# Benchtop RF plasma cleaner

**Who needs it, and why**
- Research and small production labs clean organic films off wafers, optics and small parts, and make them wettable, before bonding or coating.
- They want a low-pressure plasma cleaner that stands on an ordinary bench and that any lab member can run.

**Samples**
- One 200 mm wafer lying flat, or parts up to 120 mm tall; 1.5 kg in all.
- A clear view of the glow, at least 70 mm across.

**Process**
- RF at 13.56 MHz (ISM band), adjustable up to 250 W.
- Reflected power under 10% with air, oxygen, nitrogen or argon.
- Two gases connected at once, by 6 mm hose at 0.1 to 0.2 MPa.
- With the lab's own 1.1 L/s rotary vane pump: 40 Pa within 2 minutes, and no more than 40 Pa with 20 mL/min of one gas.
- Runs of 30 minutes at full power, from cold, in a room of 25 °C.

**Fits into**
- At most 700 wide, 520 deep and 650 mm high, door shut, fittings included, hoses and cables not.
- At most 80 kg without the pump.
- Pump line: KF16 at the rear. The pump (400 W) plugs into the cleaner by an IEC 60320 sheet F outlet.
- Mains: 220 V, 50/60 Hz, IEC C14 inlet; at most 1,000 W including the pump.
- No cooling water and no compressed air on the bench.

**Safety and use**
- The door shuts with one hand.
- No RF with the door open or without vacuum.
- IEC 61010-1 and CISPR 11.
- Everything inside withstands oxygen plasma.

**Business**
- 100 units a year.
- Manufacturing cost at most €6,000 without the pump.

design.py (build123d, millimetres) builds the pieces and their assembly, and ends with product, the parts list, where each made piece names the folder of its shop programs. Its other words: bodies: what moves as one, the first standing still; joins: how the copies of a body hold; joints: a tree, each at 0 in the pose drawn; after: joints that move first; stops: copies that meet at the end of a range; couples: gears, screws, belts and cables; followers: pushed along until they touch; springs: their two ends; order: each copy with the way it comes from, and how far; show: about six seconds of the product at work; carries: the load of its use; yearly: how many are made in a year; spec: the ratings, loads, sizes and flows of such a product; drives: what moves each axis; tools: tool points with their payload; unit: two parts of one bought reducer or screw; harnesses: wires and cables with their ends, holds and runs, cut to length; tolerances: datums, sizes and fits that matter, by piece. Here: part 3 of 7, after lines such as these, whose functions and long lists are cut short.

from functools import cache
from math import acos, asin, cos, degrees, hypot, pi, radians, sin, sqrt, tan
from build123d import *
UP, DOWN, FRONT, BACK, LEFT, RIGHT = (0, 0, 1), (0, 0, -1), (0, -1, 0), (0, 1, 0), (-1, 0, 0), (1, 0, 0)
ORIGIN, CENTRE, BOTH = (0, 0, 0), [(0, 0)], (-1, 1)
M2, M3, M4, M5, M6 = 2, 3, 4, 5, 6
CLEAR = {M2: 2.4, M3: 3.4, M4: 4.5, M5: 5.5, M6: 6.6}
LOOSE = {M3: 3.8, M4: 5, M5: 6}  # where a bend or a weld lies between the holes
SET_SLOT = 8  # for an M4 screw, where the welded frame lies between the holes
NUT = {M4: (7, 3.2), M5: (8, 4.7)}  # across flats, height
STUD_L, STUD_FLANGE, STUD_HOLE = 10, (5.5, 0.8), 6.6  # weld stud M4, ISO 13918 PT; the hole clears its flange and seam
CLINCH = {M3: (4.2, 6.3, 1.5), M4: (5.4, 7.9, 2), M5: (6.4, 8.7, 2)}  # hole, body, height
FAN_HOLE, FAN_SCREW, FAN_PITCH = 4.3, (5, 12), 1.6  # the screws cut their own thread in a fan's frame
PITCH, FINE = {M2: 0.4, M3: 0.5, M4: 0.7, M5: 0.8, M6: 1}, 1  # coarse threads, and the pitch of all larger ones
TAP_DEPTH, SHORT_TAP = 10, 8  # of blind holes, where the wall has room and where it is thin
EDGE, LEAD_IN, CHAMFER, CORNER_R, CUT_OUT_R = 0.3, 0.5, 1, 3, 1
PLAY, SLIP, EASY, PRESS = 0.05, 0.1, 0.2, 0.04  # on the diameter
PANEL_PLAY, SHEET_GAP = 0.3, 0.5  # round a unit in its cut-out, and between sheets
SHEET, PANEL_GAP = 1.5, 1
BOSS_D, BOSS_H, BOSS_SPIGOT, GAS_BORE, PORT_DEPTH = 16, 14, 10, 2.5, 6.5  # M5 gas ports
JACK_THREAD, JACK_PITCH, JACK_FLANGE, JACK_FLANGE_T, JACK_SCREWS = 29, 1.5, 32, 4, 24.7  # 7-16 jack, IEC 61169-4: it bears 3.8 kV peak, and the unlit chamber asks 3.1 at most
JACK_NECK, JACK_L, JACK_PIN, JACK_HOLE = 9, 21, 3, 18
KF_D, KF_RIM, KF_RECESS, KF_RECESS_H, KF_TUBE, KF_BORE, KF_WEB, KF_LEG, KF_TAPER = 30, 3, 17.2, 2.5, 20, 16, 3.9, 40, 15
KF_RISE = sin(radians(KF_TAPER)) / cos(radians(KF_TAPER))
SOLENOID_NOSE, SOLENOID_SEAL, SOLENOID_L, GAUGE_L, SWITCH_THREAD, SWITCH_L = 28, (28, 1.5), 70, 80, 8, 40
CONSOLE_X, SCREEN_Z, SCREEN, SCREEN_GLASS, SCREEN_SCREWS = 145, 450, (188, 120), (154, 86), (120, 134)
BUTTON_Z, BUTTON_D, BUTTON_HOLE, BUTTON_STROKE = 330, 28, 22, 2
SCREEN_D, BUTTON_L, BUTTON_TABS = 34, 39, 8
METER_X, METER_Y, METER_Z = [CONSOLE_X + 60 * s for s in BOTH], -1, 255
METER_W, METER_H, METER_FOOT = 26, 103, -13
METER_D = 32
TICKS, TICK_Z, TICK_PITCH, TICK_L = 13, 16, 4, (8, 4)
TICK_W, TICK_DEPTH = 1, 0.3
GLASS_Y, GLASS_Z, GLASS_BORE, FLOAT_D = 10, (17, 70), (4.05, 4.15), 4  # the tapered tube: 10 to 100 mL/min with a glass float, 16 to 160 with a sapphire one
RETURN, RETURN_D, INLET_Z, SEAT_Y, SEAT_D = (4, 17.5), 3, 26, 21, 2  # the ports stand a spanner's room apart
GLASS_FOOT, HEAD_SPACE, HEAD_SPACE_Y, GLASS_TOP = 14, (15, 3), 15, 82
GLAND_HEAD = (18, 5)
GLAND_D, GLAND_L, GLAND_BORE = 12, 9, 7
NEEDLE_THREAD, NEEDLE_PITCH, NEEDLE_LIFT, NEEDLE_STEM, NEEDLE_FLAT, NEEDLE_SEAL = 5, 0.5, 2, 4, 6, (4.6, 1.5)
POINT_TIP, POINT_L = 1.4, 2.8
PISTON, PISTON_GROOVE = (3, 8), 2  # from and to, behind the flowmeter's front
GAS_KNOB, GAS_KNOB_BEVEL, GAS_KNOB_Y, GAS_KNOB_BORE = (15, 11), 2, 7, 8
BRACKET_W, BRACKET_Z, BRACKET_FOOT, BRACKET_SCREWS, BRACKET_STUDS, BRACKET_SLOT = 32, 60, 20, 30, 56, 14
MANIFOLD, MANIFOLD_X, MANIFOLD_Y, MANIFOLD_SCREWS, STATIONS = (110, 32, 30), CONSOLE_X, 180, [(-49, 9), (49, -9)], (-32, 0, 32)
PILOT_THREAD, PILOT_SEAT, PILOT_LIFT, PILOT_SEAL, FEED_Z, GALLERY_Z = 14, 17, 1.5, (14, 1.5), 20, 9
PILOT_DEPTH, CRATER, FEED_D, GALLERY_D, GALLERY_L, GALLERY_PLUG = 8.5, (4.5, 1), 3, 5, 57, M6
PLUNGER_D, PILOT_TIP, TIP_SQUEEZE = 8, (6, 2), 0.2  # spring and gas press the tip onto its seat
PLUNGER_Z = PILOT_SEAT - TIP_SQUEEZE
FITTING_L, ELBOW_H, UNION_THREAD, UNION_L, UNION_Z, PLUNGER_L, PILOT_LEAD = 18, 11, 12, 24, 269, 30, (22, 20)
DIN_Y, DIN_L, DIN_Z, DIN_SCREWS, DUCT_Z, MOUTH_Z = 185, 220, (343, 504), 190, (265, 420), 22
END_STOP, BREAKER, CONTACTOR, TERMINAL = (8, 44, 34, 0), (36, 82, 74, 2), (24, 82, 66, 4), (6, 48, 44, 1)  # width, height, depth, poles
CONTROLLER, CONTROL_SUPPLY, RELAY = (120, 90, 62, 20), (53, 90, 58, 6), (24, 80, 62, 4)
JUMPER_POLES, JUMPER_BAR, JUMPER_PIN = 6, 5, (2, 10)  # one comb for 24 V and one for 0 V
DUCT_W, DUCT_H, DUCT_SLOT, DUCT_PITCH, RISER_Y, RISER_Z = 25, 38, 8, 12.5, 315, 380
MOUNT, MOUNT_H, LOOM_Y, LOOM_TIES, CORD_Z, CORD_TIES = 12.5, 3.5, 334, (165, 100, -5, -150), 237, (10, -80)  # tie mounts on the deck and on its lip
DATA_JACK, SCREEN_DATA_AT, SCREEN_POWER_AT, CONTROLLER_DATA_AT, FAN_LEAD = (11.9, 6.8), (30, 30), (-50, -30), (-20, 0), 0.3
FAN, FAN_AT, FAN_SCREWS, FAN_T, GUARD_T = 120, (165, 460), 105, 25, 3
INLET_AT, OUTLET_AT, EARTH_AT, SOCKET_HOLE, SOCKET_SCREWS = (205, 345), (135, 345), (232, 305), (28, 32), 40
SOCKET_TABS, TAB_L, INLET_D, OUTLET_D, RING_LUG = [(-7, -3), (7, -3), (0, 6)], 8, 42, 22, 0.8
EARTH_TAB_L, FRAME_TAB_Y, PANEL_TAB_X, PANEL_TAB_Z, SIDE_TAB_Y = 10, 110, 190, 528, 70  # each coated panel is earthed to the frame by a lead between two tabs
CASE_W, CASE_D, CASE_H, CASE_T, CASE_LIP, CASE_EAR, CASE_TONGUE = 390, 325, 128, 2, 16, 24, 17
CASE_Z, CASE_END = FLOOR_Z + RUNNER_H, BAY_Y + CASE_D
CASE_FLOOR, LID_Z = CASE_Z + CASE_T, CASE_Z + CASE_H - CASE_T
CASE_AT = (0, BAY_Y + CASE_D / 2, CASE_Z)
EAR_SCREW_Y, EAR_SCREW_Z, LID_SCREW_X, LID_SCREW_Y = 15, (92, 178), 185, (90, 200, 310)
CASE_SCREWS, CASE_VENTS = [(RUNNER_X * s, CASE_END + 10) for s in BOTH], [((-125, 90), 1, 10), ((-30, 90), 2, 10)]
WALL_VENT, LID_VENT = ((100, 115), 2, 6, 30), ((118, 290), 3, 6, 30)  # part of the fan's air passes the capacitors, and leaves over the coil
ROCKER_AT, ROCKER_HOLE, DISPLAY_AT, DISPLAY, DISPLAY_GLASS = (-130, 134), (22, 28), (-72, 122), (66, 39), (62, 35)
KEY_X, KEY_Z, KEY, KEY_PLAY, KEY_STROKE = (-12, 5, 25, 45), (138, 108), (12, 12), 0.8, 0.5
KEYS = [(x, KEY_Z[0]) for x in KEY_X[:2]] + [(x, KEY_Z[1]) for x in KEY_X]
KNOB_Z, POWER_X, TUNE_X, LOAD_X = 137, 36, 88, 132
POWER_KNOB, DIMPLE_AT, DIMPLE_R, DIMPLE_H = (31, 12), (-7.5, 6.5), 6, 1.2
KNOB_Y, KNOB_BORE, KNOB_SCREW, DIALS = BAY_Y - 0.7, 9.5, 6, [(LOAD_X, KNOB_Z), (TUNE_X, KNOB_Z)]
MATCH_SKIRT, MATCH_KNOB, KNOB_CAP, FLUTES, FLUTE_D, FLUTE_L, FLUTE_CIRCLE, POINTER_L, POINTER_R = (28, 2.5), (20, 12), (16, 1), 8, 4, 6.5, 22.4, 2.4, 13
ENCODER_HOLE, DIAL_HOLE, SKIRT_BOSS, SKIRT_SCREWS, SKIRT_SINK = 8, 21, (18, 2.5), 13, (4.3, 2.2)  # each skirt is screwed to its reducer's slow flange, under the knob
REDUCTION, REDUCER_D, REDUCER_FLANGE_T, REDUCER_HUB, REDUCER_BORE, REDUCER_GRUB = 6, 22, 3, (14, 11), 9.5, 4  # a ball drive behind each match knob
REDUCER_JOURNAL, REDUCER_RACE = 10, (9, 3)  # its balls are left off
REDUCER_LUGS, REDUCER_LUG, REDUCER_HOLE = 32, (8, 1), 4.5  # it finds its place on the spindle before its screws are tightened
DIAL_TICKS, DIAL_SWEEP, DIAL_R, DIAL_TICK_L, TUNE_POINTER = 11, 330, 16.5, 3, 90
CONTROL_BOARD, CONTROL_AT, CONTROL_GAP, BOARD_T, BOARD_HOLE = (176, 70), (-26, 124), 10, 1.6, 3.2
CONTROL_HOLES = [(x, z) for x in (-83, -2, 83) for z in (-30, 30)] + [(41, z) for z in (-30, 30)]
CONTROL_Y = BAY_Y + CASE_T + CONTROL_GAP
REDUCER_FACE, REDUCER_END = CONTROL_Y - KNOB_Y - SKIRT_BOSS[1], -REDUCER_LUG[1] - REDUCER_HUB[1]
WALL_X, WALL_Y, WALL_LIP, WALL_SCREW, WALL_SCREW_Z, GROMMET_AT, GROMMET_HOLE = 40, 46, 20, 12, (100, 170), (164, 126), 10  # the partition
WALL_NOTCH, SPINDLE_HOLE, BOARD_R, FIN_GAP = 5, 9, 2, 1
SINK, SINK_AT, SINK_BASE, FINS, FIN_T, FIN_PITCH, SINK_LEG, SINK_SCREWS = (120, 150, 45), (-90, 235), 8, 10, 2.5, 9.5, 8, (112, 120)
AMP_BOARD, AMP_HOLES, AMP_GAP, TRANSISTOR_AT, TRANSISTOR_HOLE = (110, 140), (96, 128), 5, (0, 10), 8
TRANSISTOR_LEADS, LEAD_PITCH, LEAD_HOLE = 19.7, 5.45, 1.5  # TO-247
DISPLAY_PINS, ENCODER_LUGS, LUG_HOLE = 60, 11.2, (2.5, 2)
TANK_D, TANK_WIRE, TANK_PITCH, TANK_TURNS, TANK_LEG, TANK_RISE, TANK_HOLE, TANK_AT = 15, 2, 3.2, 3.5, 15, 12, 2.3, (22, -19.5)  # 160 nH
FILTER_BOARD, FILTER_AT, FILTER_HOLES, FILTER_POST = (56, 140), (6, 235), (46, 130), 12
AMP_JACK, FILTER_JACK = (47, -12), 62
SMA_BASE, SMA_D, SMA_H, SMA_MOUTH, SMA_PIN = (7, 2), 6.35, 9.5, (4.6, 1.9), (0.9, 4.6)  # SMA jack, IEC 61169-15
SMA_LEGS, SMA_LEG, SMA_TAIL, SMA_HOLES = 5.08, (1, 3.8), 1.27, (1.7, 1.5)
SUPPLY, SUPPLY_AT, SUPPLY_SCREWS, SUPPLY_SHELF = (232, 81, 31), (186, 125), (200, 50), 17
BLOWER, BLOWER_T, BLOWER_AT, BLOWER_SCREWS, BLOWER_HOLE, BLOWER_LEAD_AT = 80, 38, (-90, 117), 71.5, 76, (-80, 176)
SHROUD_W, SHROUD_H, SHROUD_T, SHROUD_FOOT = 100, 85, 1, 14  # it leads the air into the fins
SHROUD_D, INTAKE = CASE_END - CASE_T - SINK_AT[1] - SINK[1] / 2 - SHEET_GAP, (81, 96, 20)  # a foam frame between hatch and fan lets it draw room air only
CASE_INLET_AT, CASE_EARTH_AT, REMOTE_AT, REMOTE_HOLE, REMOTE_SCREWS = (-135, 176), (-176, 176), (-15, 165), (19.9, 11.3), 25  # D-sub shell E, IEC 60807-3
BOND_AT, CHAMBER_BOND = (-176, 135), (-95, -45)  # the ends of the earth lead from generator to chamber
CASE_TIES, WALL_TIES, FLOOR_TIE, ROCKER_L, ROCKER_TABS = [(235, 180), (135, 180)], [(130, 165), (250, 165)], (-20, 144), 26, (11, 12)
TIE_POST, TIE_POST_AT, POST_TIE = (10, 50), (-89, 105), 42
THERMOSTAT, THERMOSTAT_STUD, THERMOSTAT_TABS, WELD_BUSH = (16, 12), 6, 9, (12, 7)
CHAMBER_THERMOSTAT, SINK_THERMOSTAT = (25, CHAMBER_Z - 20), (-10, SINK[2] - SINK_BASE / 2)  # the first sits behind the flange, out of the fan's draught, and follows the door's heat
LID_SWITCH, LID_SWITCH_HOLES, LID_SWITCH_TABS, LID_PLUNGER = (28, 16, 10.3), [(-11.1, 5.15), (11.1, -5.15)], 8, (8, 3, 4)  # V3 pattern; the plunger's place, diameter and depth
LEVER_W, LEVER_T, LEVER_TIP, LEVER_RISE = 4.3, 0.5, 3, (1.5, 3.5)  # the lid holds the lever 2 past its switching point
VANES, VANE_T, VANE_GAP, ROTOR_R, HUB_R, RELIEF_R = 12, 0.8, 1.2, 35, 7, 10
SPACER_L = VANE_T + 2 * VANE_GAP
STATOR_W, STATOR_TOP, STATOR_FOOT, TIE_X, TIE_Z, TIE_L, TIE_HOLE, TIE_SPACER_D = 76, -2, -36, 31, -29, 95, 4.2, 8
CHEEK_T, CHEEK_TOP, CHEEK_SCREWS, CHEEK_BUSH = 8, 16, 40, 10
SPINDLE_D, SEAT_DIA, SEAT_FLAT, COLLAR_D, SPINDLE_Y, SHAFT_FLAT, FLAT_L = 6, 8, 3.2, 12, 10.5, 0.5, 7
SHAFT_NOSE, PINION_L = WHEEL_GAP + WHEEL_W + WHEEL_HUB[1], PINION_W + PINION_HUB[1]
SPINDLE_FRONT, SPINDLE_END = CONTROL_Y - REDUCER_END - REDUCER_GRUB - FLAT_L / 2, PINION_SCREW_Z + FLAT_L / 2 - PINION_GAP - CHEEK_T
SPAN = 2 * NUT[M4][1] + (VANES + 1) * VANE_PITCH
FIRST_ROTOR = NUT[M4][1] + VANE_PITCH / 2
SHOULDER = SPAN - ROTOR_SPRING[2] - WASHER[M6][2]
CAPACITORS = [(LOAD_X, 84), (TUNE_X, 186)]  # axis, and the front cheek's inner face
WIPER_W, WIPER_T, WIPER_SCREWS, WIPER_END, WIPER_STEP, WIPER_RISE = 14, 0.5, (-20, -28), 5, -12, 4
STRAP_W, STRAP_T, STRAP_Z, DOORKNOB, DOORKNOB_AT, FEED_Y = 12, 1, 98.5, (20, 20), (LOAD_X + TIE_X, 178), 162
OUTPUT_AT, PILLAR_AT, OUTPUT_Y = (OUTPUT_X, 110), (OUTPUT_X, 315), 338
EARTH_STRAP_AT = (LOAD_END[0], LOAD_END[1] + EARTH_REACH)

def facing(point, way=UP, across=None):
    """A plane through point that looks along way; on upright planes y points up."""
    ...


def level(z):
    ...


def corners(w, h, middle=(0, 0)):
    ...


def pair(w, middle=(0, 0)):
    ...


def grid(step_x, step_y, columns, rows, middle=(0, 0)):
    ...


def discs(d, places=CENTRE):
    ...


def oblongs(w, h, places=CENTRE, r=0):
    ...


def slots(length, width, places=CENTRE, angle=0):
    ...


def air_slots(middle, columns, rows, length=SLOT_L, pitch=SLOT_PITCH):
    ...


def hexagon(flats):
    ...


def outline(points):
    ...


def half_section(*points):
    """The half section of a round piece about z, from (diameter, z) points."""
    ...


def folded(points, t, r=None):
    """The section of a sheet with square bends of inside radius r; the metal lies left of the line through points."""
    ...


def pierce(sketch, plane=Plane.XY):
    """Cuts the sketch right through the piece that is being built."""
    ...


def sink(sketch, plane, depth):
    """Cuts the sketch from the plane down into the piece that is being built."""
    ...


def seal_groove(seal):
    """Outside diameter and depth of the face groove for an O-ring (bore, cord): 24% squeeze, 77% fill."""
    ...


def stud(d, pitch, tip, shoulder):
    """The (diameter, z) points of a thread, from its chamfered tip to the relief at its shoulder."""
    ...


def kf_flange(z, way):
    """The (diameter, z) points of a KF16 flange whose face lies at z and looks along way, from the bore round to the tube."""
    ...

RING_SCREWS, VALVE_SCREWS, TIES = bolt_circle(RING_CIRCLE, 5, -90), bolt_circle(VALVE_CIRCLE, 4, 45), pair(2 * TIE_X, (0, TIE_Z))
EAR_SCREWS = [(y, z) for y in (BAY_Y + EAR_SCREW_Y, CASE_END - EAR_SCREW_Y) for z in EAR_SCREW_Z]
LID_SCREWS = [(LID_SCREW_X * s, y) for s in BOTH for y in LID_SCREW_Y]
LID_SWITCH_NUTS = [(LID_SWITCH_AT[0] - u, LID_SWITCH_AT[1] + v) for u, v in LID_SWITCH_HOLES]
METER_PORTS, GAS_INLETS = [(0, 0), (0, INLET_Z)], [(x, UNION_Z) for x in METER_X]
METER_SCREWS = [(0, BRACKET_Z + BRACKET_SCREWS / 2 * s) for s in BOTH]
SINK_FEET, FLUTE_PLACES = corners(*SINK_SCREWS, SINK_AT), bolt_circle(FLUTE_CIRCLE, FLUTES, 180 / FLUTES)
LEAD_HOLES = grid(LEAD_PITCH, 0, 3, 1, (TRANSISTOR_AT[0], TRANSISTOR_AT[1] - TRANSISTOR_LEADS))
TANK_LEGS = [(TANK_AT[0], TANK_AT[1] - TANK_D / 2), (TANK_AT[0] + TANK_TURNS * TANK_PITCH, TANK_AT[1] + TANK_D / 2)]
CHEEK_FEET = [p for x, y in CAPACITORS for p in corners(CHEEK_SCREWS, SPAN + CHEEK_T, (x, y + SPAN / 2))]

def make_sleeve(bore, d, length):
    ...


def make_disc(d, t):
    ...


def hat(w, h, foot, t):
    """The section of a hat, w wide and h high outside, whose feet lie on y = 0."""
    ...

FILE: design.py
@cache
def make_kf_clamp_jaw():
    """The half of a wing-nut clamp on the side +y."""
    mouth, root = (KF_RIM + KF_WEB / 2 + (KF_D - d) / 2 * KF_RISE for d in (23, 34.5))
    with BuildPart() as part:
        extrude(oblongs(58, 6, [(3, 3)]), 6, both=True)
        pierce(discs(36))
        revolve(half_section((23, -8), (42, -8), (42, 8), (23, 8), (23, mouth), (34.5, root), (34.5, -root), (23, -mouth)), revolution_arc=180)
    return part.part


@cache
def make_kf_clamp():
    """The other half, with its bolt and wing nut."""
    with BuildPart() as part:
        add(make_kf_clamp_jaw())
        extrude(facing((27, 6, 0), BACK) * discs(9), 18)
        extrude(facing((27, 0, 0), RIGHT) * outline([(18, -4), (26, -11), (30, -11), (24, 0), (30, 11), (26, 11), (18, 4)]), 1.2, both=True)
    return part.part


@cache
def make_gauge():
    with BuildPart() as part:
        revolve(half_section(*kf_flange(0, -1), (KF_TUBE, 20), (0, 20), (0, 18), (KF_BORE, 18)))
        extrude(level(20) * oblongs(36, 36, r=6), 50)
        extrude(level(GAUGE_L) * (discs(12) - discs(8.4)), -10)  # M12 socket
    return part.part


# ---------------------------------------------------------------- gas
@cache
def make_meter_body():
    """y = 0 is the front, z = 0 the needle's axis. Gas rises in the tapered tube, and comes down a drilling to the needle."""
    front, back, top = facing(ORIGIN, FRONT), facing((0, METER_D, 0), BACK), level(GLASS_TOP)
    tube_section = half_section((0, GLASS_FOOT), (GAS_BORE, GLASS_FOOT), (GAS_BORE, GLASS_Z[0]), *zip(GLASS_BORE, GLASS_Z), (GLASS_BORE[1], GLASS_TOP), (0, GLASS_TOP))
    with BuildPart() as part:
        extrude(front * oblongs(METER_W, METER_H, [(0, METER_FOOT + METER_H / 2)]), -METER_D)
        revolve(Pos(0, GLASS_Y) * tube_section, Axis((0, GLASS_Y, 0), UP), mode=Mode.SUBTRACT)
        sink(discs(HEAD_SPACE[0], [(0, HEAD_SPACE_Y)]), top, HEAD_SPACE[1])
        sink(discs(RETURN_D, [RETURN]), top, GLASS_TOP)
        sink(discs(GLAND_D), front, GLAND_L)
        sink(discs(GLAND_D - FINE), front, SEAT_Y)
        sink(discs(SEAT_D, METER_PORTS), back, METER_D - RETURN[1])
        sink(discs(RETURN_D, [(0, RETURN[1])]), level(INLET_Z + SEAT_D), INLET_Z + SEAT_D - GLASS_FOOT)
        sink(slots(HEAD_SPACE[0], FLOAT_D, [(0, HEAD_SPACE_Y)], 90), level(GLASS_FOOT), SEAT_D)
        sink(discs(M5, METER_PORTS), back, PORT_DEPTH)
        sink(discs(M4, METER_SCREWS), back, TAP_DEPTH)
        for k in range(TICKS):
            sink(slots(TICK_L[k % 2], TICK_W, [(0, TICK_Z + k * TICK_PITCH)]), front, TICK_DEPTH)
    return part.part


@cache
def make_needle_gland():
    """z = 0 bears on the flowmeter's front; the needle's piston stops on the floor of the bore."""
    with BuildPart() as part:
        extrude(discs(GLAND_HEAD[0]), GLAND_HEAD[1])
        chamfer(part.edges().group_by(Axis.Z)[-1], LEAD_IN)
        extrude(discs(GLAND_D), -GLAND_L)
        pierce(discs(NEEDLE_THREAD))
        sink(discs(GLAND_BORE), level(NEEDLE_LIFT - PISTON[0]), GLAND_L)
    return part.part


@cache
def make_needle():
    """Shut, with z = 0 in the flowmeter's front. The stem's shoulder lands on the seat, so that the slender point can't wedge."""
    piston, groove, (rear, front) = GLAND_BORE - SLIP, NEEDLE_SEAL[0], ((PISTON_GROOVE * s - sum(PISTON)) / 2 for s in BOTH)
    end = GAS_KNOB_Y + GAS_KNOB_BORE - LEAD_IN
    with BuildPart() as part:
        revolve(half_section(
            (0, -SEAT_Y - POINT_L), (POINT_TIP, -SEAT_Y - POINT_L), (SEAT_D, -SEAT_Y), (NEEDLE_STEM, -SEAT_Y), (NEEDLE_STEM, -PISTON[1]),
            (piston, -PISTON[1]), (piston, rear), (groove, rear), (groove, front), (piston, front), (piston, -PISTON[0]),
            *stud(NEEDLE_THREAD, NEEDLE_PITCH, GAS_KNOB_Y, -PISTON[0])[:0:-1], (NEEDLE_STEM - PLAY, GAS_KNOB_Y), (NEEDLE_STEM - PLAY, end), (0, end)))
        chamfer(part.edges().group_by(Axis.Z)[-1], EDGE)
        sink(oblongs(NEEDLE_STEM, 2 * SHAFT_FLAT, [(0, -NEEDLE_STEM / 2)]), level(end), NEEDLE_FLAT)
    return part.part


@cache
def make_gas_knob():
    d, h = GAS_KNOB
    with BuildPart() as part:
        extrude(discs(d), h)
        chamfer(part.edges().group_by(Axis.Z)[-1], GAS_KNOB_BEVEL)
        sink(discs(NEEDLE_STEM), level(GAS_KNOB_BORE), GAS_KNOB_BORE)
        sink(discs(M3), facing((0, -d / 2, GAS_KNOB_BORE / 2), FRONT), d / 2)
    return part.part


@cache
def make_float():
    with BuildPart() as part:
        Sphere(FLOAT_D / 2)
    return part.part


@cache
def make_meter_bracket():
    with BuildPart() as part:
        extrude(level(METER_FOOT - BRACKET_Z) * hat(BRACKET_W + 2 * SHEET, METER_Y + METER_D, BRACKET_FOOT, SHEET), METER_H)
        pierce(slots(INLET_Z + BRACKET_SLOT, BRACKET_SLOT, [(0, INLET_Z / 2 - BRACKET_Z)], 90), Plane.XZ)
        pierce(discs(CLEAR[M4], [(0, BRACKET_SCREWS / 2 * s) for s in BOTH]), Plane.XZ)
        pierce(discs(STUD_HOLE, pair(BRACKET_STUDS)), Plane.XZ)
    return part.part


@cache
def make_manifold():
    """Each pilot's room is fed from the front, and has a raised seat. A gallery joins the two gas seats; gas and vent leave at the rear."""
    length, width, height = MANIFOLD
    top, front, back, end = level(height), facing((0, -width / 2, 0), FRONT), facing((0, width / 2, 0), BACK), facing((-length / 2, 0, GALLERY_Z), LEFT)
    seats, feeds, outlets = [(x, 0) for x in STATIONS], [(x, FEED_Z) for x in STATIONS], [(-x, GALLERY_Z) for x in STATIONS[1:]]
    groove_d, groove_h = seal_groove(PILOT_SEAL)
    with BuildPart() as part:
        extrude(oblongs(length, width), height)
        sink(discs(PILOT_THREAD, seats), top, PILOT_DEPTH)
        sink(discs(PILOT_THREAD - FINE, seats), top, height - PILOT_SEAT + CRATER[1])
        extrude(level(PILOT_SEAT) * discs(CRATER[0], seats), -CRATER[1])
        sink(discs(groove_d, seats), top, groove_h)
        sink(discs(GAS_BORE, seats), top, height - GALLERY_Z)
        for face, places in ((front, feeds), (back, outlets)):
            sink(discs(M5, places), face, PORT_DEPTH)
            sink(discs(FEED_D, places), face, width / 2)
        sink(discs(GALLERY_PLUG), end, PORT_DEPTH)
        sink(discs(GALLERY_D), end, GALLERY_L)
        pierce(discs(CLEAR[M4], MANIFOLD_SCREWS))
    return part.part


@cache
def make_pilot_coil():
    with BuildPart() as part:
        extrude(discs(PILOT_THREAD), -7)
        extrude(hexagon(19), 5)
        extrude(level(5) * oblongs(22, 28, r=4), 30)
        extrude(level(35) * hexagon(13), 5)
        extrude(facing((0, PILOT_LEAD[1], PILOT_LEAD[0]), BACK) * oblongs(16, 16, r=1), -6)
        sink(discs(PLUNGER_D + 0.2), level(PLUNGER_L + PILOT_LIFT + PLUNGER_Z - MANIFOLD[2]), 40)
    return part.part


@cache
def make_pilot_plunger():
    with BuildPart() as part:
        extrude(discs(PLUNGER_D), PLUNGER_L)
        sink(discs(PILOT_TIP[0]), level(PILOT_TIP[1]), PILOT_TIP[1])
    return part.part


@cache
def make_fitting():
    with BuildPart() as part:
        extrude(discs(5), -5)
        extrude(hexagon(10), 5)
        extrude(discs(8), FITTING_L)
        extrude(level(8) * hexagon(11), FITTING_L - 8)
        pierce(discs(GAS_BORE))
    return part.part


@cache
def make_hose_elbow():
    """A banjo on its hollow screw; the hose leaves along +x."""
    outlet = facing((0, 0, ELBOW_H), RIGHT)
    with BuildPart() as part:
        extrude(discs(5), -5)
        extrude(discs(10), ELBOW_H + 5)
        extrude(level(ELBOW_H + 5) * hexagon(8), 4)
        extrude(outlet * discs(8), FITTING_L)
        extrude(outlet.offset(8) * hexagon(11), FITTING_L - 8)
        sink(discs(GAS_BORE), level(ELBOW_H + 3), ELBOW_H + 8)
        sink(discs(4), outlet.offset(FITTING_L), FITTING_L)
    return part.part


@cache
def make_port_plug(d):
    with BuildPart() as part:
        extrude(discs(d), -5)
        extrude(hexagon(d + 3), 4)
    return part.part


@cache
def make_vent_filter():
    with BuildPart() as part:
        add(make_port_plug(5))
        revolve(half_section((0, 4), (7.6, 4), (6, 18), (0, 18)))
        sink(discs(GAS_BORE), level(16), 21)
    return part.part


@cache
def make_gas_inlet():
    with BuildPart() as part:
        extrude(hexagon(17), 5)
        extrude(discs(UNION_THREAD), -12)
        extrude(discs(8), UNION_L, both=True)
        for z in (UNION_L - 10, -UNION_L):
            extrude(level(z) * hexagon(10), 10)
        pierce(discs(4))
    return part.part


# ---------------------------------------------------------------- controls and electrics
@cache
def make_touch_panel():
    with BuildPart() as part:
        extrude(oblongs(*SCREEN), -12)
        extrude(oblongs(SCREEN[0] - 12, SCREEN[1] - 12, r=4), -SCREEN_D)
        sink(oblongs(*DATA_JACK, [SCREEN_DATA_AT]), level(13 - SCREEN_D), 13)
        sink(oblongs(10.4, 15.2, [SCREEN_POWER_AT]), level(8 - SCREEN_D), 8)
        extrude(level(-SHEET) * oblongs(14, SCREEN_SCREWS[1] + 12, pair(SCREEN_SCREWS[0]), 4), -6)
        pierce(discs(3, corners(*SCREEN_SCREWS)))
        sink(oblongs(*SCREEN_GLASS), Plane.XY, 2)
    return part.part


@cache
def make_power_button():
    with BuildPart() as part:
        revolve(half_section((21.2, 2), (24, 2), (BUTTON_D, 0.5), (BUTTON_D, 0), (BUTTON_HOLE, 0), (BUTTON_HOLE, -20), (18, -20), (18, -32), (0, -32), (0, -3 - BUTTON_STROKE), (21.2, -3 - BUTTON_STROKE)))
        extrude(level(-BUTTON_L) * oblongs(2.8, 0.5, corners(BUTTON_TABS, BUTTON_TABS)), TAB_L)
    return part.part


@cache
def make_button_cap():
    with BuildPart() as part:
        revolve(half_section((0, -3), (21, -3), (21, 0), (16.5, 0), (16.5, 2), (0, 2)))
    return part.part


@cache
def make_din_rail():
    """EN 60715 top hat rail, 35 x 7.5."""
    with BuildPart() as part:
        extrude(Plane.YZ * folded([(-17.5, 6.5), (-13.5, 6.5), (-13.5, 0), (13.5, 0), (13.5, 6.5), (17.5, 6.5)], 1, 0.5), DIN_L / 2, both=True)
        pierce(discs(CLEAR[M4], pair(DIN_SCREWS)))
    return part.part


@cache
def make_din_unit(width, height, depth, poles):
    """A unit clipped on the rail, with a row of screw terminals on each shoulder; z = 0 is the plate."""
    shoulder, screws = 0.7 * depth, grid(width / max(poles, 1), height - 14, poles, 2)
    with BuildPart() as part:
        extrude(level(4) * oblongs(width, height), shoulder - 4)
        extrude(level(shoulder) * oblongs(width, height / 2), depth - shoulder)
        sink(oblongs(width, 35.1), level(7.5), 1.05)
        sink(oblongs(width, 32), level(7.5), 4)
        if poles:
            sink(discs(3.6, screws), level(shoulder), 4)
            for way in (FRONT, BACK):
                sink(oblongs(3.2, 4, grid(width / poles, 0, poles, 1, (0, MOUTH_Z))), facing(ORIGIN, way).offset(height / 2), 5)
    return part.part


@cache
def make_terminal():
    with BuildPart() as part:
        add(make_din_unit(*TERMINAL))
        sink(discs(JUMPER_PIN[0]), level(TERMINAL[2]), JUMPER_PIN[1] + 1)
    return part.part


@cache
def make_jumper():
    """A comb with a pin for each terminal that it joins."""
    with BuildPart() as part:
        extrude(oblongs(JUMPER_POLES * TERMINAL[0] - 1, JUMPER_BAR, r=0.5), JUMPER_BAR)
        extrude(discs(JUMPER_PIN[0], grid(TERMINAL[0], 0, JUMPER_POLES, 1)), -JUMPER_PIN[1])
    return part.part


@cache
def make_panel_stud():
    with BuildPart() as part:
        extrude(discs(STUD_FLANGE[0]), STUD_FLANGE[1])
        extrude(discs(M4), STUD_L)
    return part.part


@cache
def make_earth_tab():
    """A 6.3 blade on a foot for stud welding."""
    with BuildPart() as part:
        extrude(discs(8), 1)
        extrude(oblongs(6.3, 0.8), EARTH_TAB_L)
    return part.part


@cache
def make_controller():
    with BuildPart() as part:
        add(make_din_unit(*CONTROLLER))
        sink(oblongs(*DATA_JACK, [CONTROLLER_DATA_AT]), level(CONTROLLER[2]), 13)
    return part.part


@cache
def make_duct():
    with BuildPart() as part:
        extrude(oblongs(DIN_L, DUCT_W), DUCT_H)
        sink(oblongs(DIN_L, DUCT_W - 2 * SHEET), level(DUCT_H), DUCT_H - SHEET)
        sink(oblongs(DUCT_SLOT, DUCT_W, grid(DUCT_PITCH, 0, 17, 1)), level(DUCT_H), 30)
        pierce(discs(CLEAR[M4], pair(DIN_SCREWS)))
    return part.part


@cache
def make_riser_duct():
    """Two fingers are broken out where the upper duct runs in."""
    with BuildPart() as part:
        add(make_duct())
        sink(oblongs(2 * DUCT_PITCH + DUCT_SLOT, DUCT_W, [(DUCT_PITCH * round((DUCT_Z[1] - RISER_Z) / DUCT_PITCH), DUCT_W / 2)]), level(DUCT_H), 30)
    return part.part


@cache
def make_tie_mount():
    with BuildPart() as part:
        extrude(oblongs(MOUNT, MOUNT, r=1), 1.2)
        extrude(oblongs(7, 4), MOUNT_H)
        pierce(oblongs(3.4, 1.3, [(0, 1.85)]), Plane.XZ)
    return part.part


@cache
def make_tie_post():
    d, h = TIE_POST
    with BuildPart() as part:
        extrude(discs(d), h)
        pierce(oblongs(3.4, 1.3, [(0, h - 2)]), Plane.XZ)
        sink(discs(4), level(TAP_DEPTH), TAP_DEPTH)
    return part.part


@cache
def make_thermostat():
    """A bimetal disc in a cap with an M4 stud; it opens when hot."""
    d, h = THERMOSTAT
    with BuildPart() as part:
        extrude(discs(4), -THERMOSTAT_STUD)
        extrude(hexagon(d + 1), 4)
        extrude(discs(d), h)
        extrude(level(h) * oblongs(0.8, 4.8, pair(THERMOSTAT_TABS)), TAB_L)
    return part.part


@cache
def make_lid_switch():
    """It lies on its side, with the plunger toward +y and the tabs toward -x."""
    (length, height, t), (x, d, out) = LID_SWITCH, LID_PLUNGER
    with BuildPart() as part:
        extrude(oblongs(length, height, r=2.5), t)
        extrude(facing((-length / 2, 0, t / 2), LEFT) * oblongs(0.5, 4.8, pair(LID_SWITCH_TABS)), TAB_L)
        pierce(discs(BOARD_HOLE, LID_SWITCH_HOLES))
        sink(discs(d + 0.1), facing((x, height / 2, t / 2), BACK), out)
    return part.part


@cache
def make_lid_plunger():
    """The switch's plunger and spring lever, as the lid presses them."""
    (length, height, t), (x, d, depth), (root, tip) = LID_SWITCH, LID_PLUNGER, LEVER_RISE
    back = [(length / 2, height / 2 + root), (LEVER_TIP - length / 2, height / 2 + tip), (-length / 2, height / 2 + tip)]
    with BuildPart() as part:
        extrude(level(t / 2) * outline(back + [(u, v - LEVER_T) for u, v in back[::-1]]), LEVER_W / 2, both=True)
        extrude(facing((x, height / 2 - depth, t / 2), BACK) * discs(d), depth + root + LEVER_T / 2)
    return part.part


@cache
def make_duct_lid():
    with BuildPart() as part:
        extrude(level(DUCT_H - 4) * oblongs(DIN_L, DUCT_W + 2.4), 5.2)
        sink(oblongs(DIN_L, DUCT_W), level(DUCT_H), 4)
    return part.part


@cache
def make_mains_inlet(depth):
    """IEC 60320 C14, with a fuse drawer under the mouth."""
    with BuildPart() as part:
        extrude(oblongs(49, 35, r=4), 3)
        extrude(oblongs(SOCKET_HOLE[0] - 0.6, SOCKET_HOLE[1] - 0.6, r=1), -depth)
        sink(outline([(-12, -3), (12, -3), (12, 8), (7, 13), (-7, 13), (-12, 8)]), level(3), 16)
        extrude(level(-13) * oblongs(2, 4, [(-7, 3), (7, 3), (0, 7)]), 13)
        extrude(level(3) * oblongs(24, 8, [(0, -10)], 1), 1)
        extrude(level(-depth) * oblongs(0.8, 6.3, SOCKET_TABS), -TAB_L)
        pierce(discs(CLEAR[M3], pair(SOCKET_SCREWS)))
    return part.part


@cache
def make_pump_outlet():
    """IEC 60320 sheet F."""
    with BuildPart() as part:
        extrude(oblongs(49, 35, r=4), 3)
        extrude(oblongs(SOCKET_HOLE[0] - 0.6, SOCKET_HOLE[1] - 0.6, r=1), -OUTLET_D)
        sink(oblongs(26, 20, r=3) - oblongs(23, 16, r=2), level(3), 16)
        sink(oblongs(2.4, 5, [(-7, -2), (7, -2), (0, 2)]), level(3), 16)
        extrude(level(-OUTLET_D) * oblongs(0.8, 6.3, SOCKET_TABS), -TAB_L)
        pierce(discs(CLEAR[M3], pair(SOCKET_SCREWS)))
    return part.part


@cache
def make_fan_frame(size, screws, t=FAN_T):
    """The air leaves at z = 0; the motor hangs on four struts there."""
    with BuildPart() as part:
        extrude(oblongs(size, size, r=5), t)
        pierce(discs(size - 4))
        extrude(oblongs(size - 2, 4) + oblongs(4, size - 2) + discs(0.36 * size), 3)
        extrude(discs(8), 15)
        pierce(discs(FAN_HOLE, corners(screws, screws)))
    return part.part


@cache
def make_fan_guard():
    with BuildPart() as part:
        extrude(oblongs(FAN, FAN, r=5), GUARD_T)
        for d in range(FAN - 6, 30, -16):
            pierce(discs(d) - discs(d - 12))
        extrude(oblongs(FAN, 3) + oblongs(3, FAN), GUARD_T)
        pierce(discs(CLEAR[M5], corners(FAN_SCREWS, FAN_SCREWS)))
    return part.part

@cache
def make_fan_rotor(size, t=FAN_T):
    hub, tip = 0.18 * size, size / 2 - 5
    with BuildPart() as part:
        extrude(level(4) * discs(2 * hub), t - 6)
        with PolarLocations((hub + tip) / 2 - 2, 7), Locations((0, 0, t / 2 + 1)):
            Box(tip - hub + 4, 20, 1.2, rotation=(50, 0, 0))
        sink(discs(8.1), level(15), 11)
    return part.part


# ---------------------------------------------------------------- generator: case and front
def case_planes():
    """Planes of the generator's tray on which the product's (x, y) and (y, z) hold."""
    return facing((0, -CASE_AT[1], 0)), facing((0, -CASE_AT[1], -CASE_Z), RIGHT)


@cache
def make_generator_tray():
    (plan, side), w, h, length = case_planes(), CASE_W / 2, CASE_H - CASE_T, CASE_D - 2 * CASE_T
    with BuildPart() as part:
        extrude(Plane.XZ * folded([(CASE_LIP - w, h), (-w, h), (-w, 0), (w, 0), (w, h), (w - CASE_LIP, h)], CASE_T), length / 2 - CASE_T - SHEET_GAP, both=True)
        extrude(oblongs(CASE_W - 4 * CASE_T, length + CASE_T + CASE_TONGUE, [(0, (CASE_T + CASE_TONGUE) / 2)]), CASE_T)
        floor = plan.offset(CASE_T)
        sink(slots(SET_SLOT, CLEAR[M4], CASE_SCREWS, 90), floor, CASE_T)  # so that the front is set against its collar
        sink(discs(CLEAR[M4], SINK_FEET + CHEEK_FEET + [DOORKNOB_AT, PILLAR_AT, EARTH_STRAP_AT, TIE_POST_AT]), floor, CASE_T)
        sink(discs(CLINCH[M3][0], corners(*FILTER_HOLES, FILTER_AT)), floor, CASE_T)
        for field in CASE_VENTS:
            sink(air_slots(*field), floor, CASE_T)
        sink(discs(CLINCH[M3][0], LID_SCREWS), plan.offset(h), CASE_T)
        pierce(discs(CLINCH[M3][0], EAR_SCREWS), side)
        sink(discs(CLEAR[M3], [(WALL_Y + WALL_SCREW, z) for z in WALL_SCREW_Z]), side.offset(w), CASE_T)
        sink(discs(CLEAR[M3], corners(*SUPPLY_SCREWS, SUPPLY_AT)), side.offset(CASE_T - w), CASE_T)
    return part.part


def case_end(foot):
    """An end of the generator's case: its face on z = 0, y = 0 level with the tray's underside, its ears folded back round the tray."""
    w = CASE_W / 2 + CASE_T
    with BuildPart() as part:
        extrude(Plane.XZ.offset(-foot) * folded([(w, -CASE_EAR), (w, 0), (-w, 0), (-w, -CASE_EAR)], CASE_T), foot - CASE_H)
        pierce(discs(LOOSE[M3], [(z - CASE_Z, -EAR_SCREW_Y) for z in EAR_SCREW_Z]), Plane.YZ)
    return part.part


@cache
def make_generator_front():
    sheet = facing((0, -CASE_Z, 0))  # the product's x and z
    with BuildPart() as part:
        add(case_end(0))
        pierce(oblongs(*ROCKER_HOLE, [ROCKER_AT]), sheet)
        pierce(oblongs(*DISPLAY, [DISPLAY_AT]), sheet)
        pierce(oblongs(KEY[0] + KEY_PLAY, KEY[1] + KEY_PLAY, KEYS, KEY_PLAY), sheet)
        pierce(discs(ENCODER_HOLE, [(POWER_X, KNOB_Z)]), sheet)
        pierce(discs(DIAL_HOLE, DIALS), sheet)
        with BuildSketch(sheet):
            with Locations(*DIALS), PolarLocations(DIAL_R, DIAL_TICKS, 90 - DIAL_SWEEP / 2, DIAL_SWEEP, endpoint=True):
                SlotOverall(DIAL_TICK_L, TICK_W)
        extrude(amount=-TICK_DEPTH, mode=Mode.SUBTRACT)
    return part.part


@cache
def make_generator_rear():
    sheet = facing((0, -CASE_Z, 0), DOWN, LEFT)  # the product's x and z
    with BuildPart() as part:
        add(case_end(CASE_T))
        pierce(discs(BLOWER_HOLE, [BLOWER_AT]), sheet)
        pierce(discs(GROMMET_HOLE, [BLOWER_LEAD_AT]), sheet)
        pierce(discs(CLINCH[M4][0], corners(BLOWER_SCREWS, BLOWER_SCREWS, BLOWER_AT)), sheet)
        pierce(oblongs(*SOCKET_HOLE, [CASE_INLET_AT], CUT_OUT_R), sheet)
        pierce(discs(CLINCH[M3][0], pair(SOCKET_SCREWS, CASE_INLET_AT) + corners(JACK_SCREWS, JACK_SCREWS, OUTPUT_AT)), sheet)
        pierce(oblongs(*REMOTE_HOLE, [REMOTE_AT], CUT_OUT_R), sheet)
        pierce(discs(JACK_HOLE, [OUTPUT_AT]), sheet)
        pierce(discs(CLEAR[M5], [CASE_EARTH_AT, BOND_AT]), sheet)
        pierce(slots(REMOTE_SCREWS + CLEAR[M3], CLEAR[M3], [REMOTE_AT]), sheet)
        pierce(discs(CLEAR[M3], [(WALL_X + WALL_SCREW, z) for z in WALL_SCREW_Z]), sheet)
    return part.part


@cache
def make_fan_shroud():
    """A hood between the generator's rear, on z = 0, and the heat sink; y = 0 is the tray's floor."""
    wall_h, inner = SHROUD_H - 2 * SHROUD_T - SHEET_GAP, SHROUD_W - 6 * SHROUD_T
    with BuildPart() as part:
        extrude(Plane.XZ.offset(-wall_h) * hat(SHROUD_W, SHROUD_D, SHROUD_FOOT, SHROUD_T), wall_h - SHEET_GAP)
        extrude(Plane.YZ * folded([(SHROUD_H, SHEET_GAP), (SHROUD_H, SHROUD_D), (wall_h, SHROUD_D)], SHROUD_T), inner / 2, both=True)
        sink(oblongs(inner - 2 * CORNER_R, 2 * (SINK[2] - SINK_BASE), r=CORNER_R), level(SHROUD_D), SHROUD_T)
    return part.part


@cache
def make_intake_frame():
    inner, outer, t = INTAKE
    with BuildPart() as part:
        extrude(oblongs(outer, outer, r=CORNER_R), t)
        pierce(oblongs(inner, inner, r=CORNER_R))
    return part.part


@cache
def make_generator_lid():
    with BuildPart() as part:
        extrude(oblongs(CASE_W - 2 * SHEET_GAP, CASE_D - 2 * (CASE_T + PANEL_PLAY), r=CORNER_R), CASE_T)
        pierce(discs(LOOSE[M3], LID_SCREWS), case_planes()[0])
        pierce(air_slots(*LID_VENT), case_planes()[0])
    return part.part


@cache
def make_partition():
    """The screen round the matching network; its corner stands on the origin."""
    length, width, height = CASE_END - CASE_T - WALL_Y, CASE_W / 2 - CASE_T - WALL_X, LID_Z - CASE_FLOOR - SHEET_GAP
    screws, wall = [(WALL_SCREW, z - CASE_FLOOR) for z in WALL_SCREW_Z], facing((CASE_T, -WALL_Y, -CASE_FLOOR), RIGHT)  # the product's y and z
    with BuildPart() as part:
        extrude(folded([(WALL_LIP, length), (0, length), (0, 0), (width, 0), (width, WALL_LIP)], CASE_T), height)
        pierce(oblongs(2 * CASE_LIP, 2 * WALL_NOTCH, [(width, 0), (width, height)]), Plane.XZ)  # clears the tray's bends
        sink(discs(SPINDLE_HOLE, [(x - WALL_X, z - CASE_FLOOR) for x, z in DIALS]), Plane.XZ, CASE_T)
        sink(discs(CLINCH[M3][0], screws), Plane.XZ.offset(CASE_T - length), CASE_T)
        sink(discs(CLINCH[M3][0], screws), Plane.YZ.offset(width), CASE_T)
        sink(discs(GROMMET_HOLE, [GROMMET_AT]), wall, CASE_T)
        sink(discs(CLINCH[M3][0], LID_SWITCH_NUTS), wall, CASE_T)
        sink(air_slots(*WALL_VENT), wall, CASE_T)
    return part.part


@cache
def make_grommet():
    with BuildPart() as part:
        revolve(half_section((6, -2), (13, -2), (13, 0), (GROMMET_HOLE, 0), (GROMMET_HOLE, CASE_T), (13, CASE_T), (13, CASE_T + 2), (6, CASE_T + 2)))
    return part.part


@cache
def make_remote_socket():
    """D-sub, 9 ways."""
    with BuildPart() as part:
        extrude(oblongs(31, 12.5, r=1), 1)
        extrude(oblongs(REMOTE_HOLE[0] - 0.6, REMOTE_HOLE[1] - 0.6, r=2), -7)
        extrude(outline([(-7, -4), (7, -4), (8.2, 4), (-8.2, 4)]), 7)
        extrude(discs(5.5, pair(REMOTE_SCREWS)), 7)
        pierce(discs(3, pair(REMOTE_SCREWS)))
    return part.part


@cache
def make_rocker_switch():
    with BuildPart() as part:
        extrude(oblongs(25, 30, r=1), 2)
        extrude(oblongs(*ROCKER_HOLE), TAB_L - ROCKER_L)
        sink(oblongs(20.4, 25), level(2), 10)
        extrude(level(-ROCKER_L) * oblongs(6.3, 0.8, corners(*ROCKER_TABS)), TAB_L)
    return part.part


@cache
def make_rocker():
    with BuildPart() as part:
        extrude(Plane.YZ * outline([(-10, -1), (9.5, -4), (11.5, 2.2), (0, 3), (-10.5, 6.2)]), 10.15, both=True)
    return part.part


@cache
def make_display():
    with BuildPart() as part:
        extrude(oblongs(DISPLAY[0] - 0.6, DISPLAY[1] - 0.6), -7)
        extrude(oblongs(2.5, 25, pair(DISPLAY_PINS)), -CASE_T - CONTROL_GAP)
        sink(oblongs(*DISPLAY_GLASS), Plane.XY, 1)
    return part.part


@cache
def make_key_switch():
    with BuildPart() as part:
        extrude(oblongs(12, 12), 5)
        sink(discs(6.1), level(5), 2 + KEY_STROKE)
    return part.part


@cache
def make_key():
    with BuildPart() as part:
        extrude(level(7) * oblongs(*KEY, r=0.5), 7)
        extrude(level(3) * discs(6), 4)
    return part.part


@cache
def make_encoder():
    with BuildPart() as part:
        extrude(oblongs(12, 13), 6.5)
        extrude(discs(7), 12)
        sink(discs(SPINDLE_D + PLAY), level(12), 9)
    return part.part


def spindle(length, *flats):
    """A 6 mm spindle along z, with a flat toward +y that ends at each of those heights."""
    with BuildPart() as part:
        extrude(discs(SPINDLE_D - PLAY), length)
        chamfer(part.edges().filter_by(GeomType.CIRCLE), EDGE)
        for z in flats:
            sink(oblongs(SPINDLE_D, 2 * SHAFT_FLAT, [(0, SPINDLE_D / 2)]), level(z), FLAT_L)
    return part.part


@cache
def make_encoder_shaft():
    return spindle(CONTROL_Y - 3 - SPINDLE_Y, FLAT_L)


@cache
def make_load_spindle():
    length = CAPACITORS[0][1] + SPINDLE_END - SPINDLE_FRONT
    return spindle(length, FLAT_L, length)


@cache
def make_tune_spindle():
    length = CAPACITORS[1][1] + SPINDLE_END - SPINDLE_FRONT
    return spindle(length, FLAT_L, length)


def knob_seat(d):
    """Bores a knob of that diameter for its spindle and set screw."""
    sink(discs(SPINDLE_D), level(KNOB_BORE), KNOB_BORE)
    sink(discs(M3), facing((0, -d / 2, KNOB_SCREW), FRONT), d / 2)
    if d > MATCH_KNOB[0]:
        sink(discs(CLEAR[M3]), facing((0, -d / 2, KNOB_SCREW), FRONT), (d - MATCH_KNOB[0]) / 2)


@cache
def make_power_knob():
    d, h = POWER_KNOB
    with BuildPart() as part:
        extrude(discs(d), h)
        chamfer(part.edges().group_by(Axis.Z)[-1], CHAMFER)
        with Locations((*DIMPLE_AT, h + DIMPLE_R - DIMPLE_H)):
            Sphere(DIMPLE_R, mode=Mode.SUBTRACT)
        knob_seat(d)
    return part.part


@cache
def make_match_knob():
    """z = 0 is the back of its skirt."""
    d, h = MATCH_KNOB
    with BuildPart() as part:
        extrude(level(h) * discs(d), MATCH_SKIRT[1] + SHEET_GAP - h)
        chamfer(part.edges().group_by(Axis.Z)[-1], LEAD_IN)
        sink(discs(FLUTE_D, FLUTE_PLACES), level(h), FLUTE_L)
        sink(discs(KNOB_CAP[0] + EASY), level(h), KNOB_CAP[1])
        knob_seat(d)
    return part.part


@cache
def make_knob_skirt():
    """It carries the pointer, and turns once for six turns of its knob."""
    d, h = MATCH_SKIRT
    with BuildPart() as part:
        extrude(discs(d), h)
        chamfer(part.edges().group_by(Axis.Z)[-1], CHAMFER)
        extrude(discs(SKIRT_BOSS[0]), -SKIRT_BOSS[1])
        pierce(discs(CLEAR[SPINDLE_D]))
        with Locations(level(h)), Locations(*pair(SKIRT_SCREWS)):
            CounterBoreHole(CLEAR[M2] / 2, SKIRT_SINK[0] / 2, SKIRT_SINK[1])
        sink(slots(POINTER_L, TICK_W, [(0, POINTER_R)], 90), level(h), TICK_DEPTH)
    return part.part


@cache
def make_knob_cap():
    return make_disc(*KNOB_CAP)


@cache
def make_reducer():
    """Its lugs lie on the posts at z = 0, and +z looks toward the knob."""
    width, t = REDUCER_LUG
    with BuildPart() as part:
        extrude(slots(REDUCER_LUGS + width, width) + discs(REDUCER_D), -t)
        extrude(discs(REDUCER_D), REDUCER_FACE - REDUCER_FLANGE_T - SLIP)
        pierce(discs(REDUCER_JOURNAL + PLAY))
        pierce(discs(REDUCER_HOLE, pair(REDUCER_LUGS)))
    return part.part


@cache
def make_reducer_output():
    """The slow part: a flange for the skirt in front, and a hub for the spindle behind."""
    with BuildPart() as part:
        extrude(level(REDUCER_FACE) * discs(SKIRT_BOSS[0]), -REDUCER_FLANGE_T)
        extrude(level(REDUCER_FACE) * discs(REDUCER_JOURNAL), REDUCER_END - REDUCER_FACE)
        extrude(level(REDUCER_END) * discs(REDUCER_HUB[0]), REDUCER_HUB[1] - SLIP)
        sink(discs(SPINDLE_D), level(REDUCER_FACE), REDUCER_FACE)
        sink(discs(REDUCER_RACE[0] + PLAY), level(REDUCER_RACE[1] + PLAY), REDUCER_RACE[1] + PLAY)
        sink(discs(SPINDLE_D), level(REDUCER_END + REDUCER_BORE), REDUCER_BORE)
        sink(discs(M2, pair(SKIRT_SCREWS)), level(REDUCER_FACE), REDUCER_FLANGE_T)
        sink(discs(M3), facing((0, REDUCER_HUB[0] / 2, REDUCER_END + REDUCER_GRUB), BACK), REDUCER_HUB[0] / 2)
    return part.part


@cache
def make_reducer_input():
    """The fast part; the race at its inner end keeps it in the unit."""
    length = CONTROL_Y - SPINDLE_Y
    with BuildPart() as part:
        add(spindle(length, FLAT_L))
        extrude(level(length) * discs(REDUCER_RACE[0]), -REDUCER_RACE[1])
    return part.part


# ---------------------------------------------------------------- generator: boards and power stage
def board(size, holes):
    with BuildPart() as part:
        extrude(oblongs(*size, r=BOARD_R), BOARD_T)
        pierce(discs(BOARD_HOLE, holes))
    return part.part


def behind(x, z):
    """The place on the control board behind a place on the generator's front."""
    return x - CONTROL_AT[0], z - CONTROL_AT[1]


@cache
def make_control_board():
    with BuildPart() as part:
        add(board(CONTROL_BOARD, CONTROL_HOLES))
        pierce(slots(*LUG_HOLE, grid(0, ENCODER_LUGS, 1, 2, behind(POWER_X, KNOB_Z))))
    return part.part


def sma_holes(*places):
    return discs(SMA_HOLES[0], [leg for p in places for leg in corners(SMA_LEGS, SMA_LEGS, p)]) + discs(SMA_HOLES[1], places)


@cache
def make_filter_board():
    with BuildPart() as part:
        add(board(FILTER_BOARD, corners(*FILTER_HOLES)))
        pierce(sma_holes((0, FILTER_JACK), (0, -FILTER_JACK)))
    return part.part


@cache
def make_sma_jack():
    with BuildPart() as part:
        extrude(oblongs(SMA_BASE[0], SMA_BASE[0]), SMA_BASE[1])
        extrude(discs(SMA_D), SMA_H)
        extrude(oblongs(SMA_LEG[0], SMA_LEG[0], corners(SMA_LEGS, SMA_LEGS)) + discs(SMA_TAIL), -SMA_LEG[1])
        for d, depth in (SMA_MOUTH, SMA_PIN):
            sink(discs(d), level(SMA_H), depth)
    return part.part


@cache
def make_amplifier_board():
    with BuildPart() as part:
        add(board(AMP_BOARD, corners(*AMP_HOLES)))
        pierce(discs(TRANSISTOR_HOLE, [TRANSISTOR_AT]))
        pierce(discs(TANK_HOLE, TANK_LEGS))
        pierce(discs(LEAD_HOLE, LEAD_HOLES))
        pierce(sma_holes(AMP_JACK))
    return part.part


@cache
def make_heat_sink():
    """An extrusion. It stands on its outer fins, so that the tray closes its channels."""
    width, length, height = SINK
    with BuildPart() as part:
        with BuildSketch(Plane.XZ):
            add(oblongs(width, SINK_BASE, [(0, height - SINK_BASE / 2)]))
            add(oblongs(SINK_LEG, height, pair(width - SINK_LEG, (0, height / 2))))
            add(slots(height - 2 * FIN_GAP, FIN_T, grid(FIN_PITCH, 0, FINS, 1, (0, height / 2)), 90))
        extrude(amount=length / 2, both=True)
        sink(discs(M4, corners(*SINK_SCREWS)), level(TAP_DEPTH), TAP_DEPTH)
        sink(discs(M3, corners(*AMP_HOLES) + [TRANSISTOR_AT]), level(height), SINK_BASE)
        sink(discs(M4), facing((width / 2, *SINK_THERMOSTAT), RIGHT), THERMOSTAT_STUD + 1)
    return part.part


@cache
def make_rf_transistor():
    """TO-247, about its screw hole; the tab is the source, and the leads are bent up into the board."""
    near, far, tip = 0.3 - TRANSISTOR_LEADS, -0.3 - TRANSISTOR_LEADS, AMP_GAP + BOARD_T + 1
    with BuildPart() as part:
        extrude(oblongs(16, 21, [(0, -4.5)]), AMP_GAP)
        for x in (-LEAD_PITCH, 0, LEAD_PITCH):
            extrude(Plane.YZ.offset(x) * outline([(-15, 2.2), (-15, 2.8), (near, 2.8), (near, tip), (far, tip), (far, 2.2)]), 0.6, both=True)
        pierce(discs(3.6))
    return part.part


def air_coil(d, pitch, turns, leg, wire, bore=0):
    """Wire or tube wound about z, with a straight leg at each end."""
    with BuildPart() as part:
        with BuildLine():
            path = Helix(pitch, turns * pitch, d / 2, lefthand=True)
        with BuildSketch(Plane(path @ 0, z_dir=path % 0)):
            Circle(wire / 2)
            if bore:
                Circle(bore / 2, mode=Mode.SUBTRACT)
        sweep(is_frenet=True)
        for end in part.faces().filter_by(GeomType.PLANE):
            extrude(end, leg, BACK)
    return part.part


@cache
def make_tank_coil():
    return air_coil(TANK_D, TANK_PITCH, TANK_TURNS, TANK_LEG, TANK_WIRE)


@cache
def make_dc_module():
    with BuildPart() as part:
        extrude(oblongs(*SUPPLY[:2]), SUPPLY[2])
        sink(oblongs(24, 50, pair(SUPPLY[0])), level(SUPPLY[2]), SUPPLY[2] - SUPPLY_SHELF)  # terminal shelves: mains in front, 48 V behind
        sink(discs(3, corners(*SUPPLY_SCREWS)), level(6), 6)
    return part.part


# ---------------------------------------------------------------- generator: matching network
@cache
def make_rotor_vane():
    with BuildPart() as part:
        with BuildSketch():
            Circle(ROTOR_R)
            split(bisect_by=Plane.YZ)
            Circle(HUB_R)
        extrude(amount=VANE_T)
        pierce(discs(SEAT_DIA + SLIP) - oblongs(SEAT_DIA, 2, [(0, SEAT_FLAT + PLAY + 1)]))
    return part.part


@cache
def make_stator_vane():
    with BuildPart() as part:
        extrude(oblongs(STATOR_W, STATOR_TOP - STATOR_FOOT, [(0, (STATOR_TOP + STATOR_FOOT) / 2)], CORNER_R), VANE_T)
        pierce(discs(2 * RELIEF_R))
        pierce(discs(TIE_HOLE, TIES))
    return part.part


@cache
def make_rotor_spacer():
    return make_sleeve(SEAT_DIA + SLIP, COLLAR_D, SPACER_L)


@cache
def make_stator_spacer():
    return make_sleeve(TIE_HOLE, TIE_SPACER_D, SPACER_L)


@cache
def make_stack_nut():
    """Faced to length, since it sets the stator between the rotor's vanes."""
    with BuildPart() as part:
        extrude(hexagon(NUT[M4][0]), NUT[M4][1])
        pierce(discs(M4))
    return part.part


@cache
def make_rotor_shaft():
    """z = 0 is the collar's face against the front bush; the vanes sit on the flat, under an M8 x 1 nut."""
    nose, journal = -CHEEK_T - SHAFT_NOSE, SPINDLE_D - PLAY
    with BuildPart() as part:
        extrude(level(nose) * discs(journal), SPAN + CHEEK_T + WIPER_RISE - nose)
        chamfer(part.edges().filter_by(GeomType.CIRCLE), EDGE)
        extrude(discs(COLLAR_D), FIRST_ROTOR)
        extrude(discs(SEAT_DIA), SHOULDER)
        sink(oblongs(SEAT_DIA, 2, [(0, SEAT_FLAT + 1)]), level(SHOULDER), SHOULDER - FIRST_ROTOR)
        sink(oblongs(SPINDLE_D, 2 * SHAFT_FLAT, [(0, SPINDLE_D / 2)]), level(nose + FLAT_L), FLAT_L)
    return part.part


@cache
def make_tie_rod():
    with BuildPart() as part:
        extrude(discs(4), -TIE_L)
        chamfer(part.edges().filter_by(GeomType.CIRCLE), 0.45)
    return part.part
